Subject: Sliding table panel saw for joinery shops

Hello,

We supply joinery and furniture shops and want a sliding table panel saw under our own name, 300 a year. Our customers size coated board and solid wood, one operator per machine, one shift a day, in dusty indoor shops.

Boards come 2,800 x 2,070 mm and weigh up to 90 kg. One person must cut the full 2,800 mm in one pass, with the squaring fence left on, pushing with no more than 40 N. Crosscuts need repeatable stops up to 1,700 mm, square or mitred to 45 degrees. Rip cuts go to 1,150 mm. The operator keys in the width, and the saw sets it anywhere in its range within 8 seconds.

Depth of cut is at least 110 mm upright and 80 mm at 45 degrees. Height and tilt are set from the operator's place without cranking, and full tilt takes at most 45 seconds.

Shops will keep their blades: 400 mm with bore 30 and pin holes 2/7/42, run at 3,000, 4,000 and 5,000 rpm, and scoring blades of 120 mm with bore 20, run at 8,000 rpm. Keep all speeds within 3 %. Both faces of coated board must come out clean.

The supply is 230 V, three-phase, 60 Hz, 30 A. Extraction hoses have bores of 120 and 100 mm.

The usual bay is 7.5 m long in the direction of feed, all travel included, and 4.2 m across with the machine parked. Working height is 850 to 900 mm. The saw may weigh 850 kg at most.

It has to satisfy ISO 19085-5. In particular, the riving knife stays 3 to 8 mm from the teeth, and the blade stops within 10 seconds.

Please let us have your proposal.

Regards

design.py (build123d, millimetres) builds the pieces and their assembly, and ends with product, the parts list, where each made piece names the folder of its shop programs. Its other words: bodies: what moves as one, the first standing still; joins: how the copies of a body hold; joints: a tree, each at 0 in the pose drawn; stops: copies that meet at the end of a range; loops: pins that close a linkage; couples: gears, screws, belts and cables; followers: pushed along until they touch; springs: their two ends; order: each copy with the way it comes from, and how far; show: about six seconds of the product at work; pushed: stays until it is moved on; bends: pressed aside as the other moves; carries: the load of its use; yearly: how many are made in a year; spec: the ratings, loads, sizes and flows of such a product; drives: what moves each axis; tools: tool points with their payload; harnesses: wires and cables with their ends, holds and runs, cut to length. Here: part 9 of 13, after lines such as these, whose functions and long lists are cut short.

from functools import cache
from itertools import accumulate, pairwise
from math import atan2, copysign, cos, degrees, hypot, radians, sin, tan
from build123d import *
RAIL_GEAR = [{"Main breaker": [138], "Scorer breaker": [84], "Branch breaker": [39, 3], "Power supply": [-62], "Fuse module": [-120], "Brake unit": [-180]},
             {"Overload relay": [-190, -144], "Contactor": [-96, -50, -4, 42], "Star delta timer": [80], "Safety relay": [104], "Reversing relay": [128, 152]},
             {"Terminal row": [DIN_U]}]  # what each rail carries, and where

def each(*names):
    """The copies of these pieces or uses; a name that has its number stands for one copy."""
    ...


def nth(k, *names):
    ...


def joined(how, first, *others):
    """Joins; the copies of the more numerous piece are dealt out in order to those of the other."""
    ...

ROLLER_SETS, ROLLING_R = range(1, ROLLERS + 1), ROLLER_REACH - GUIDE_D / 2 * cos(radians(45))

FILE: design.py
# Settings that stay clamped in use have no joints: the motor base, which swings to change the belt's step, the scoring mount in its slots,
# the knife in its slot, outrigger and push handle on the side bar, and the guard's collar on the post. The under-rollers and the arm's
# rollers turn on their bearings, but are listed with what carries them
BODIES = {
    "frame": [],
    "cage": each("Roller cage", "Rod wiper", "Wiper plate", "Wiper screw", "Wiper nut"),
    "carriage": each("Sliding table", "Upper guide", "Carriage end plate", "Carriage end screw", "Under axle", "Stop dog", "Dog screw", "Under roller",
        "Under bush", "Skirt plug", "Lock bearing", "Lock bearing screw", "End handle", "End handle screw", "Push block", "Push handle", "Push handle plug",
        "Push knob", "Side tube", "Fence rest", "Inner cross tube", "Outer cross tube", "Diagonal", "Short bar", "Mitre bar",
        "Mitre bar screw", "Mitre bar strap", "Mitre bar nut", "Mitre bar end screw", "Mitre bar end nut", "Side tube plug", "Fence rest plug", "Side hole plug",
        "Short bar plug", "Mitre bar plug", "Rigger hook", "Knob boss", "Rigger knob", "Support face", "Support side", "Support foot",
        "Roller bracket", "Loading axle", "Loading axle screw"),
    "carriage lock": each("Lock rod", "Lock pawl", "Lock lever", "Lock washer", "Lock set screw"),
    "swing arm": each("Pivot outer ring", "Arm hub", "Arm spacer", "Arm cheek", "Arm top", "Arm bottom", "Arm tie", "Arm cover", "Roller brush", "Brush screw",
        "Arm cover screw", "Arm hook", "Arm wiper", "Arm stop bar", "Arm roller", "Roller sleeve", "Arm roller bearing", "Roller spacer", "Arm roller bolt", "Arm roller nut"),
    "arm slide": each("Arm slide", "Slide plug", "Prop bush", "Slide stop", "Tail buffer", "Tail screw", "Tail nut", "Prop", "Prop nut"),
    "loading roller": each("Loading roller", "Roller end"),
    "crosscut fence": each("Crosscut fence", "Fence nose", "Pivot slot nut", "Fence pivot stud", "Fence pivot knob", "Telescope knob"),
    "telescope": each("Fence telescope", "Telescope cap"),
    "mitre clamp": each("Mitre slider", "Mitre pin", "Mitre knob"),
    "clamp post": each("Clamp post", "Clamp foot", "T nut"),
    "clamp arm": each("Clamp arm", "Clamp arm lever", "Clamp spring"),
    "clamp cam": each("Clamp cam", "Cam set screw", "Cam shaft", "Cam lever", "Ball knob"),
    "clamp plunger": each("Clamp plunger", "Clamp pad"),
    "tilt jack": each("Jack block", "Jack pin", "Tilt gearmotor", "Tilt gearmotor screw"),
    "tilt screw": each("Tilt gearmotor hub", "Tilt screw", "Tilt key", "Tilt end washer", "Tilt end screw", "Tilt collar"),
    "tilt nut": each("Tilt nut", "Tilt nut pin", "Tilt nipple"),
    "cradle": each("Cradle", "Trunnion shoe", "Shoe screw", "Chip cover", "Chip cover screw", "Blade door pin", "Blade door magnet", "Door sensor", "Door sensor nut",
        "Chip duct", "Duct lid", "Duct collar", "Duct screw", "Dust port", "Dust port screw", "Lift rail", "Lift rail screw", "Lift gearmotor",
        "Lift gearmotor screw", "Catch washer", "Catch screw", "Catch nut", "Scorer set screw", "Scoring mount", "Scoring mount screw", "Scoring motor",
        "Scoring motor gland", "Scoring motor screw", "Flat belt"),
    "scorer sleeve": each("Scorer sleeve", "Sleeve pin", "Scorer outer ring"),
    "scorer eccentric": each("Scorer eccentric"),
    "scorer height screw": each("Scorer height screw"),
    "door catch": each("Door catch"),
    "blade door": each("Blade door", "Blade door socket"),
    "lift screw": each("Lift gearmotor hub", "Lift screw", "Lift key", "Lift end washer", "Lift end screw", "Lift collar"),
    "lift carrier": each("Lift carrier", "Lift block", "Lift block screw", "Lift nut", "Lift nut set screw", "Lift nipple", "Arbor outer ring", "Circlip",
        "Riving knife", "Knife clamp", "Knife bolt", "Motor pivot", "Motor hinge tube", "Motor collar", "Motor base", "Tension quadrant",
        "Quadrant post", "Tension lever", "Main motor", "Main motor gland", "Motor bolt", "V belt"),
    "main rotor": each("Main motor shaft", "Motor pulley", "Motor pulley set screw"),
    "arbor": each("Arbor", "Arbor inner ring", "Arbor spacer", "Arbor key", "Arbor pulley", "Arbor end washer", "Arbor end bolt",
        "Fixed flange", "Drive pin", "Blade flange", "Main blade", "Arbor nut"),
    "scoring rotor": each("Scoring motor shaft", "Scoring motor pulley", "Scoring pulley set screw"),
    "scorer": each("Scorer arbor", "Scorer inner ring", "Scorer spacer", "Scorer key", "Scorer pulley", "Scorer end washer",
        "Scorer end screw", "Scoring blade", "Scorer flange", "Scorer bolt"),
    "rip screw": each("Ball screw", "Screw buffer", "Coupling", "Coupling screw", "Servo shaft"),
    "rip carrier": each("Rip carrier", "Rip block", "Rip block screw", "Ball nut", "Ball nut screw", "Ball nut nipple", "Fence head", "Fence head screw", "T bar",
        "T bar screw", "Draw pin", "Rip fence lever"),
    "rip fence": each("Rip fence", "Rip stop screw"),
    "guard arm": each("Guard knuckle", "Guard arm", "Guard plate", "Link cover", "Cover post", "Cover post screw", "Link stop pin",
        "Spring anchor", "Guard spring"),
    "hood": each("Hood front", "Hood back", "Hood window", "Hood skid", "Hood spacer", "Hood hanger", "Hood screw", "Hanger screw",
        "Hood port", "Hood port screw", "Hood port nut", "Hood grip"),
    "upper arm": each("Upper knuckle-1", "Upper knuckle-2", "Upper arm tube"),
    "forearm": each("Forearm knuckle", "Upper knuckle-3", "Forearm tube", "Forearm mount", "Elbow pin", "Elbow washer", "Elbow screw"),
    "pendant": each("Pendant lug", "Wrist pin", "Wrist washer", "Wrist screw", "Wrist nut", "Pendant back", "Pendant socket", "Socket nut", "Pendant case",
        "Pendant post", "Pendant screw", "Pendant panel", "Fence panel", "Board standoff", "Control board", "LED digit", "Key switch", "Board screw",
        "Pendant lamp", "Fence lamp", "Fence button",
        "Selector", "Pendant start", "Pendant stop", "Pendant stop plate", "Pendant emergency stop", "Pendant contact", "Selector block", "Lamp block", "Grab bracket",
        "Grab bar", "Grab screw", "Copy board", "Copy board screw", "Copy board nut", "Paper clip", "Pendant mount", "Earth stud-7", "Earth nut-7"),
    "isolator handle": each("Isolator handle"),
    **{f"roller {k}": [f"Roller axle-{k}", f"Carriage roller-{2 * k - 1}", f"Carriage roller-{2 * k}"] for k in ROLLER_SETS},
    **{f"stop {k}": nth(k, "Stop slider", "Stop knob", "Flap screw", "Flap washer", "Flap pin") for k in (1, 2)},
    **{f"flap {k}": nth(k, "Stop flap") for k in (1, 2)},
    "lower link": ["Guard link-1", *each("Link screw")[:2], *each("Link washer")[:4], *each("Link disc spring")[:2]],
    "upper link": ["Guard link-2", *each("Link screw")[2:], *each("Link washer")[4:], *each("Link disc spring")[2:], "Spring pin-1"],
    "rear door": [*each("Rear door", "Switch magnet", "Switch magnet screw", "Switch magnet nut"), *nth(6, "Earth stud", "Earth nut"),
                  *each("Hinge socket")[:2], *nth(1, "Latch housing", "Latch bezel")],
    "box door": ["Box door-1", *nth(4, "Earth stud", "Earth nut"), *each("Hinge socket")[2:], *nth(2, "Latch housing", "Latch bezel")],
    "rear latch": ["Latch cam-1"],
    "box latch": ["Latch cam-2"],
}

# The screws and nuts of shaft ends, pivots, shoes, roller axles and the T bar are set with thread-locking adhesive, which is not listed
JOINS = [
    # frame and tables
    *joined("weld", "Floor plate", "Front wall", "Spine back", "Left wall", "Right wall", "Rear wall", "Plinth half", "Levelling tab", "Jack lug",
            "Motor bridge", "Lift bridge", "Console bridge", "Door bridge", *each("Pendant bridge")[:4]),
    *joined("weld", "Front wall", "Deck plate", "Spine back", "Left wall", "Right wall", "Fascia", "Console cheek", "Pivot lug", "Levelling tab-1", "Levelling tab-2"),
    *joined("weld", "Deck plate", "Spine back", "Left wall", "Right wall", "Beam pad", "Sling lug-1", "Sling lug-2"),
    *[[f"Sling lug-{k}", f"Spine back-{k}", "weld"] for k in (1, 2)],
    *joined("weld", "Rear wall", "Left wall", "Right wall", "Jack lug", "Overarm backing", *nth(3, "Levelling tab", "Sling lug"), *nth(4, "Levelling tab", "Sling lug")),
    *joined("weld", "Left wall", "Spine back-1", "Table lug-1", "Table lug-2", *each("Pendant bridge")[4:]),
    *joined("weld", "Right wall", "Spine back-2", "Table lug-3", "Table lug-4"),
    *[[f"Plinth half-{k}", f"Plinth half-{k + 1}", "weld"] for k in (1, 3, 5, 7)],
    *joined("rests", "Floor pad", "Levelling bolt"),
    *joined("weld", "Console", "Console stud"),
    *joined("weld", "Side extension", "Extension rib", "Extension brace-1"),
    *joined("weld", "Outfeed extension", "Extension brace-2"),
    # carriage and beam
    *joined("glue", "Lower beam", "Lower guide"),
    *joined("glue", "Sliding table", "Upper guide", "Skirt plug"),
    *joined("press", "Roller axle", "Carriage roller"),
    *joined("press", "Push handle", "Push handle plug"),
    # swing arm and outrigger
    *joined("weld", "Arm cheek", "Arm top", "Arm bottom", "Arm tie-1", "Arm tie-2", "Arm stop bar"),
    *joined("glue", "Arm cover", "Arm wiper"),
    *joined("weld", "Arm cheek-2", "Arm spacer", "Arm hook"),
    *joined("weld", "Arm spacer", "Arm hub"),
    *joined("press", "Arm hub", "Pivot outer ring"),
    *joined("press", "Arm roller", "Arm roller bearing"),
    *joined("weld", "Arm slide", "Prop bush", "Slide stop"),
    *joined("press", "Arm slide", "Slide plug"),
    *joined("weld", "Side tube", "Fence rest", "Inner cross tube", "Outer cross tube", "Diagonal", "Short bar", "Rigger hook"),
    *joined("weld", "Inner cross tube", "Knob boss"),
    *joined("weld", "Outer cross tube", "Support face", "Roller bracket"),
    *joined("weld", "Support face", "Support side-1", "Support side-2", "Support foot"),
    *joined("press", "Side tube", "Side tube plug"),
    *joined("press", "Side tube-2", "Side hole plug"),
    *[[*nth(k, "Fence rest plug"), f"Fence rest-{2 * k}", "press"] for k in (1, 2)],
    *joined("press", "Short bar", "Short bar plug"),
    *joined("press", "Mitre bar", "Mitre bar plug"),
    *joined("press", "Loading roller", "Roller end"),
    *joined("press", "Mitre slider", "Mitre pin"),
    *joined("press", "Stop slider", "Flap pin"),
    *joined("press", "Crosscut fence", "Fence nose"),
    *joined("press", "Fence telescope", "Telescope cap"),
    *joined("press", "Cam shaft", "Cam lever"),
    # saw unit
    *joined("weld", "Chip cover", "Blade door pin"),
    *joined("weld", "Blade door", "Blade door socket"),
    *joined("glue", "Cradle", "Blade door magnet"),
    *joined("weld", "Chip duct", "Duct lid", "Duct collar"),
    *joined("press", "Lift carrier", "Arbor outer ring", "Motor pivot"),
    *joined("press", "Arbor", "Arbor inner ring", "Fixed flange"),
    *joined("press", "Fixed flange", "Drive pin"),
    *joined("weld", "Motor hinge tube", "Motor base", "Tension quadrant"),
    *joined("clamp", "Motor pivot", "Motor collar"),
    *joined("clamp", "Tilt screw", "Tilt collar"),
    *joined("clamp", "Lift screw", "Lift collar"),
    *joined("glue", "Left wall", "Wall mount", "Lift mount"),
    *joined("press", "Scorer sleeve", "Scorer outer ring", "Sleeve pin"),
    *joined("press", "Scorer arbor", "Scorer inner ring"),
    # rip fence
    *joined("clamp", "Coupling", "Ball screw", "Servo shaft"),
    *joined("press", "Ball screw", "Screw buffer"),
    *joined("glue", "Rip beam", "Beam mount"),
    # overarm, guard and pendant
    *joined("weld", "Overarm tube", "Overarm foot", "Overarm post"),
    *joined("weld", "Overarm post", "Post cap", "Post pad"),
    *joined("press", "Post cap", "Shoulder pin"),
    *joined("weld", "Guard collar", "Guard stub", "Lower fork", "Upper fork"),
    *joined("weld", "Guard stub", "Lower fork", "Upper fork"),
    *joined("press", "Lower fork", "Guard stop pin"),
    *joined("weld", "Guard arm", "Guard knuckle", "Guard plate"),
    *joined("press", "Guard plate", "Link stop pin", "Spring anchor"),
    *joined("press", "Guard link-2", "Spring pin"),
    *joined("glue", "Link cover", "Cover post"),
    *joined("glue", "Hood back", "Hood window-1", "Hood grip"),
    *joined("glue", "Hood front", "Hood window-2"),
    *joined("glue", "Hood window", "Hood skid"),
    *joined("glue", "Pendant case", "Pendant panel", "Fence panel"),
    *joined("weld", "Upper arm tube", "Upper knuckle-1", "Upper knuckle-2"),
    *joined("weld", "Forearm tube", "Forearm knuckle", "Upper knuckle-3"),
    *joined("press", "Forearm knuckle", "Elbow pin"),
    *joined("press", "Pendant lug", "Wrist pin"),
    *joined("weld", "Pendant back", "Pendant lug"),
    *joined("weld", "Pendant case", "Pendant post"),
    *joined("press", "Pendant case", "Board standoff"),
    *joined("solder", "Control board", "LED digit", "Key switch"),
    *joined("glue", "Forearm tube", "Forearm mount"),
    *joined("glue", "Pendant case", "Pendant mount"),
    *joined("glue", "Copy board", "Paper clip"),
    # doors and switch box
    *joined("weld", "Box frame", "Switch box"),
    *joined("weld", "Rear door", "Hinge socket-1", "Hinge socket-2"),
    *joined("weld", "Box door", "Hinge socket-3", "Hinge socket-4"),
    *joined("weld", "Switch box", *each("Earth stud")[:3]),
    *[[stud, sheet, "weld"] for stud, sheet in zip(each("Earth stud")[3:], each("Box door", "Rear wall", "Rear door", "Pendant case"))],
    *joined("glue", "Box frame", "Door seal"),
    *joined("glue", "Front wall", "Spine mount"),
    *joined("glue", "Switch box", "Supply mount"),
    *joined("snap", "Right wall", "Grommet"),
    *joined("press", "Overarm backing", "Cable bush"),
    *joined("snap", "Upper duct", "Wire duct cover-1"),
    *joined("snap", "Lower duct", "Wire duct cover-2"),
    *joined("snap", "Riser duct", "Riser duct cover"),
    *[join for rail, gear in zip(each("DIN rail"), RAIL_GEAR) for join in joined("snap", rail, *gear)],
]
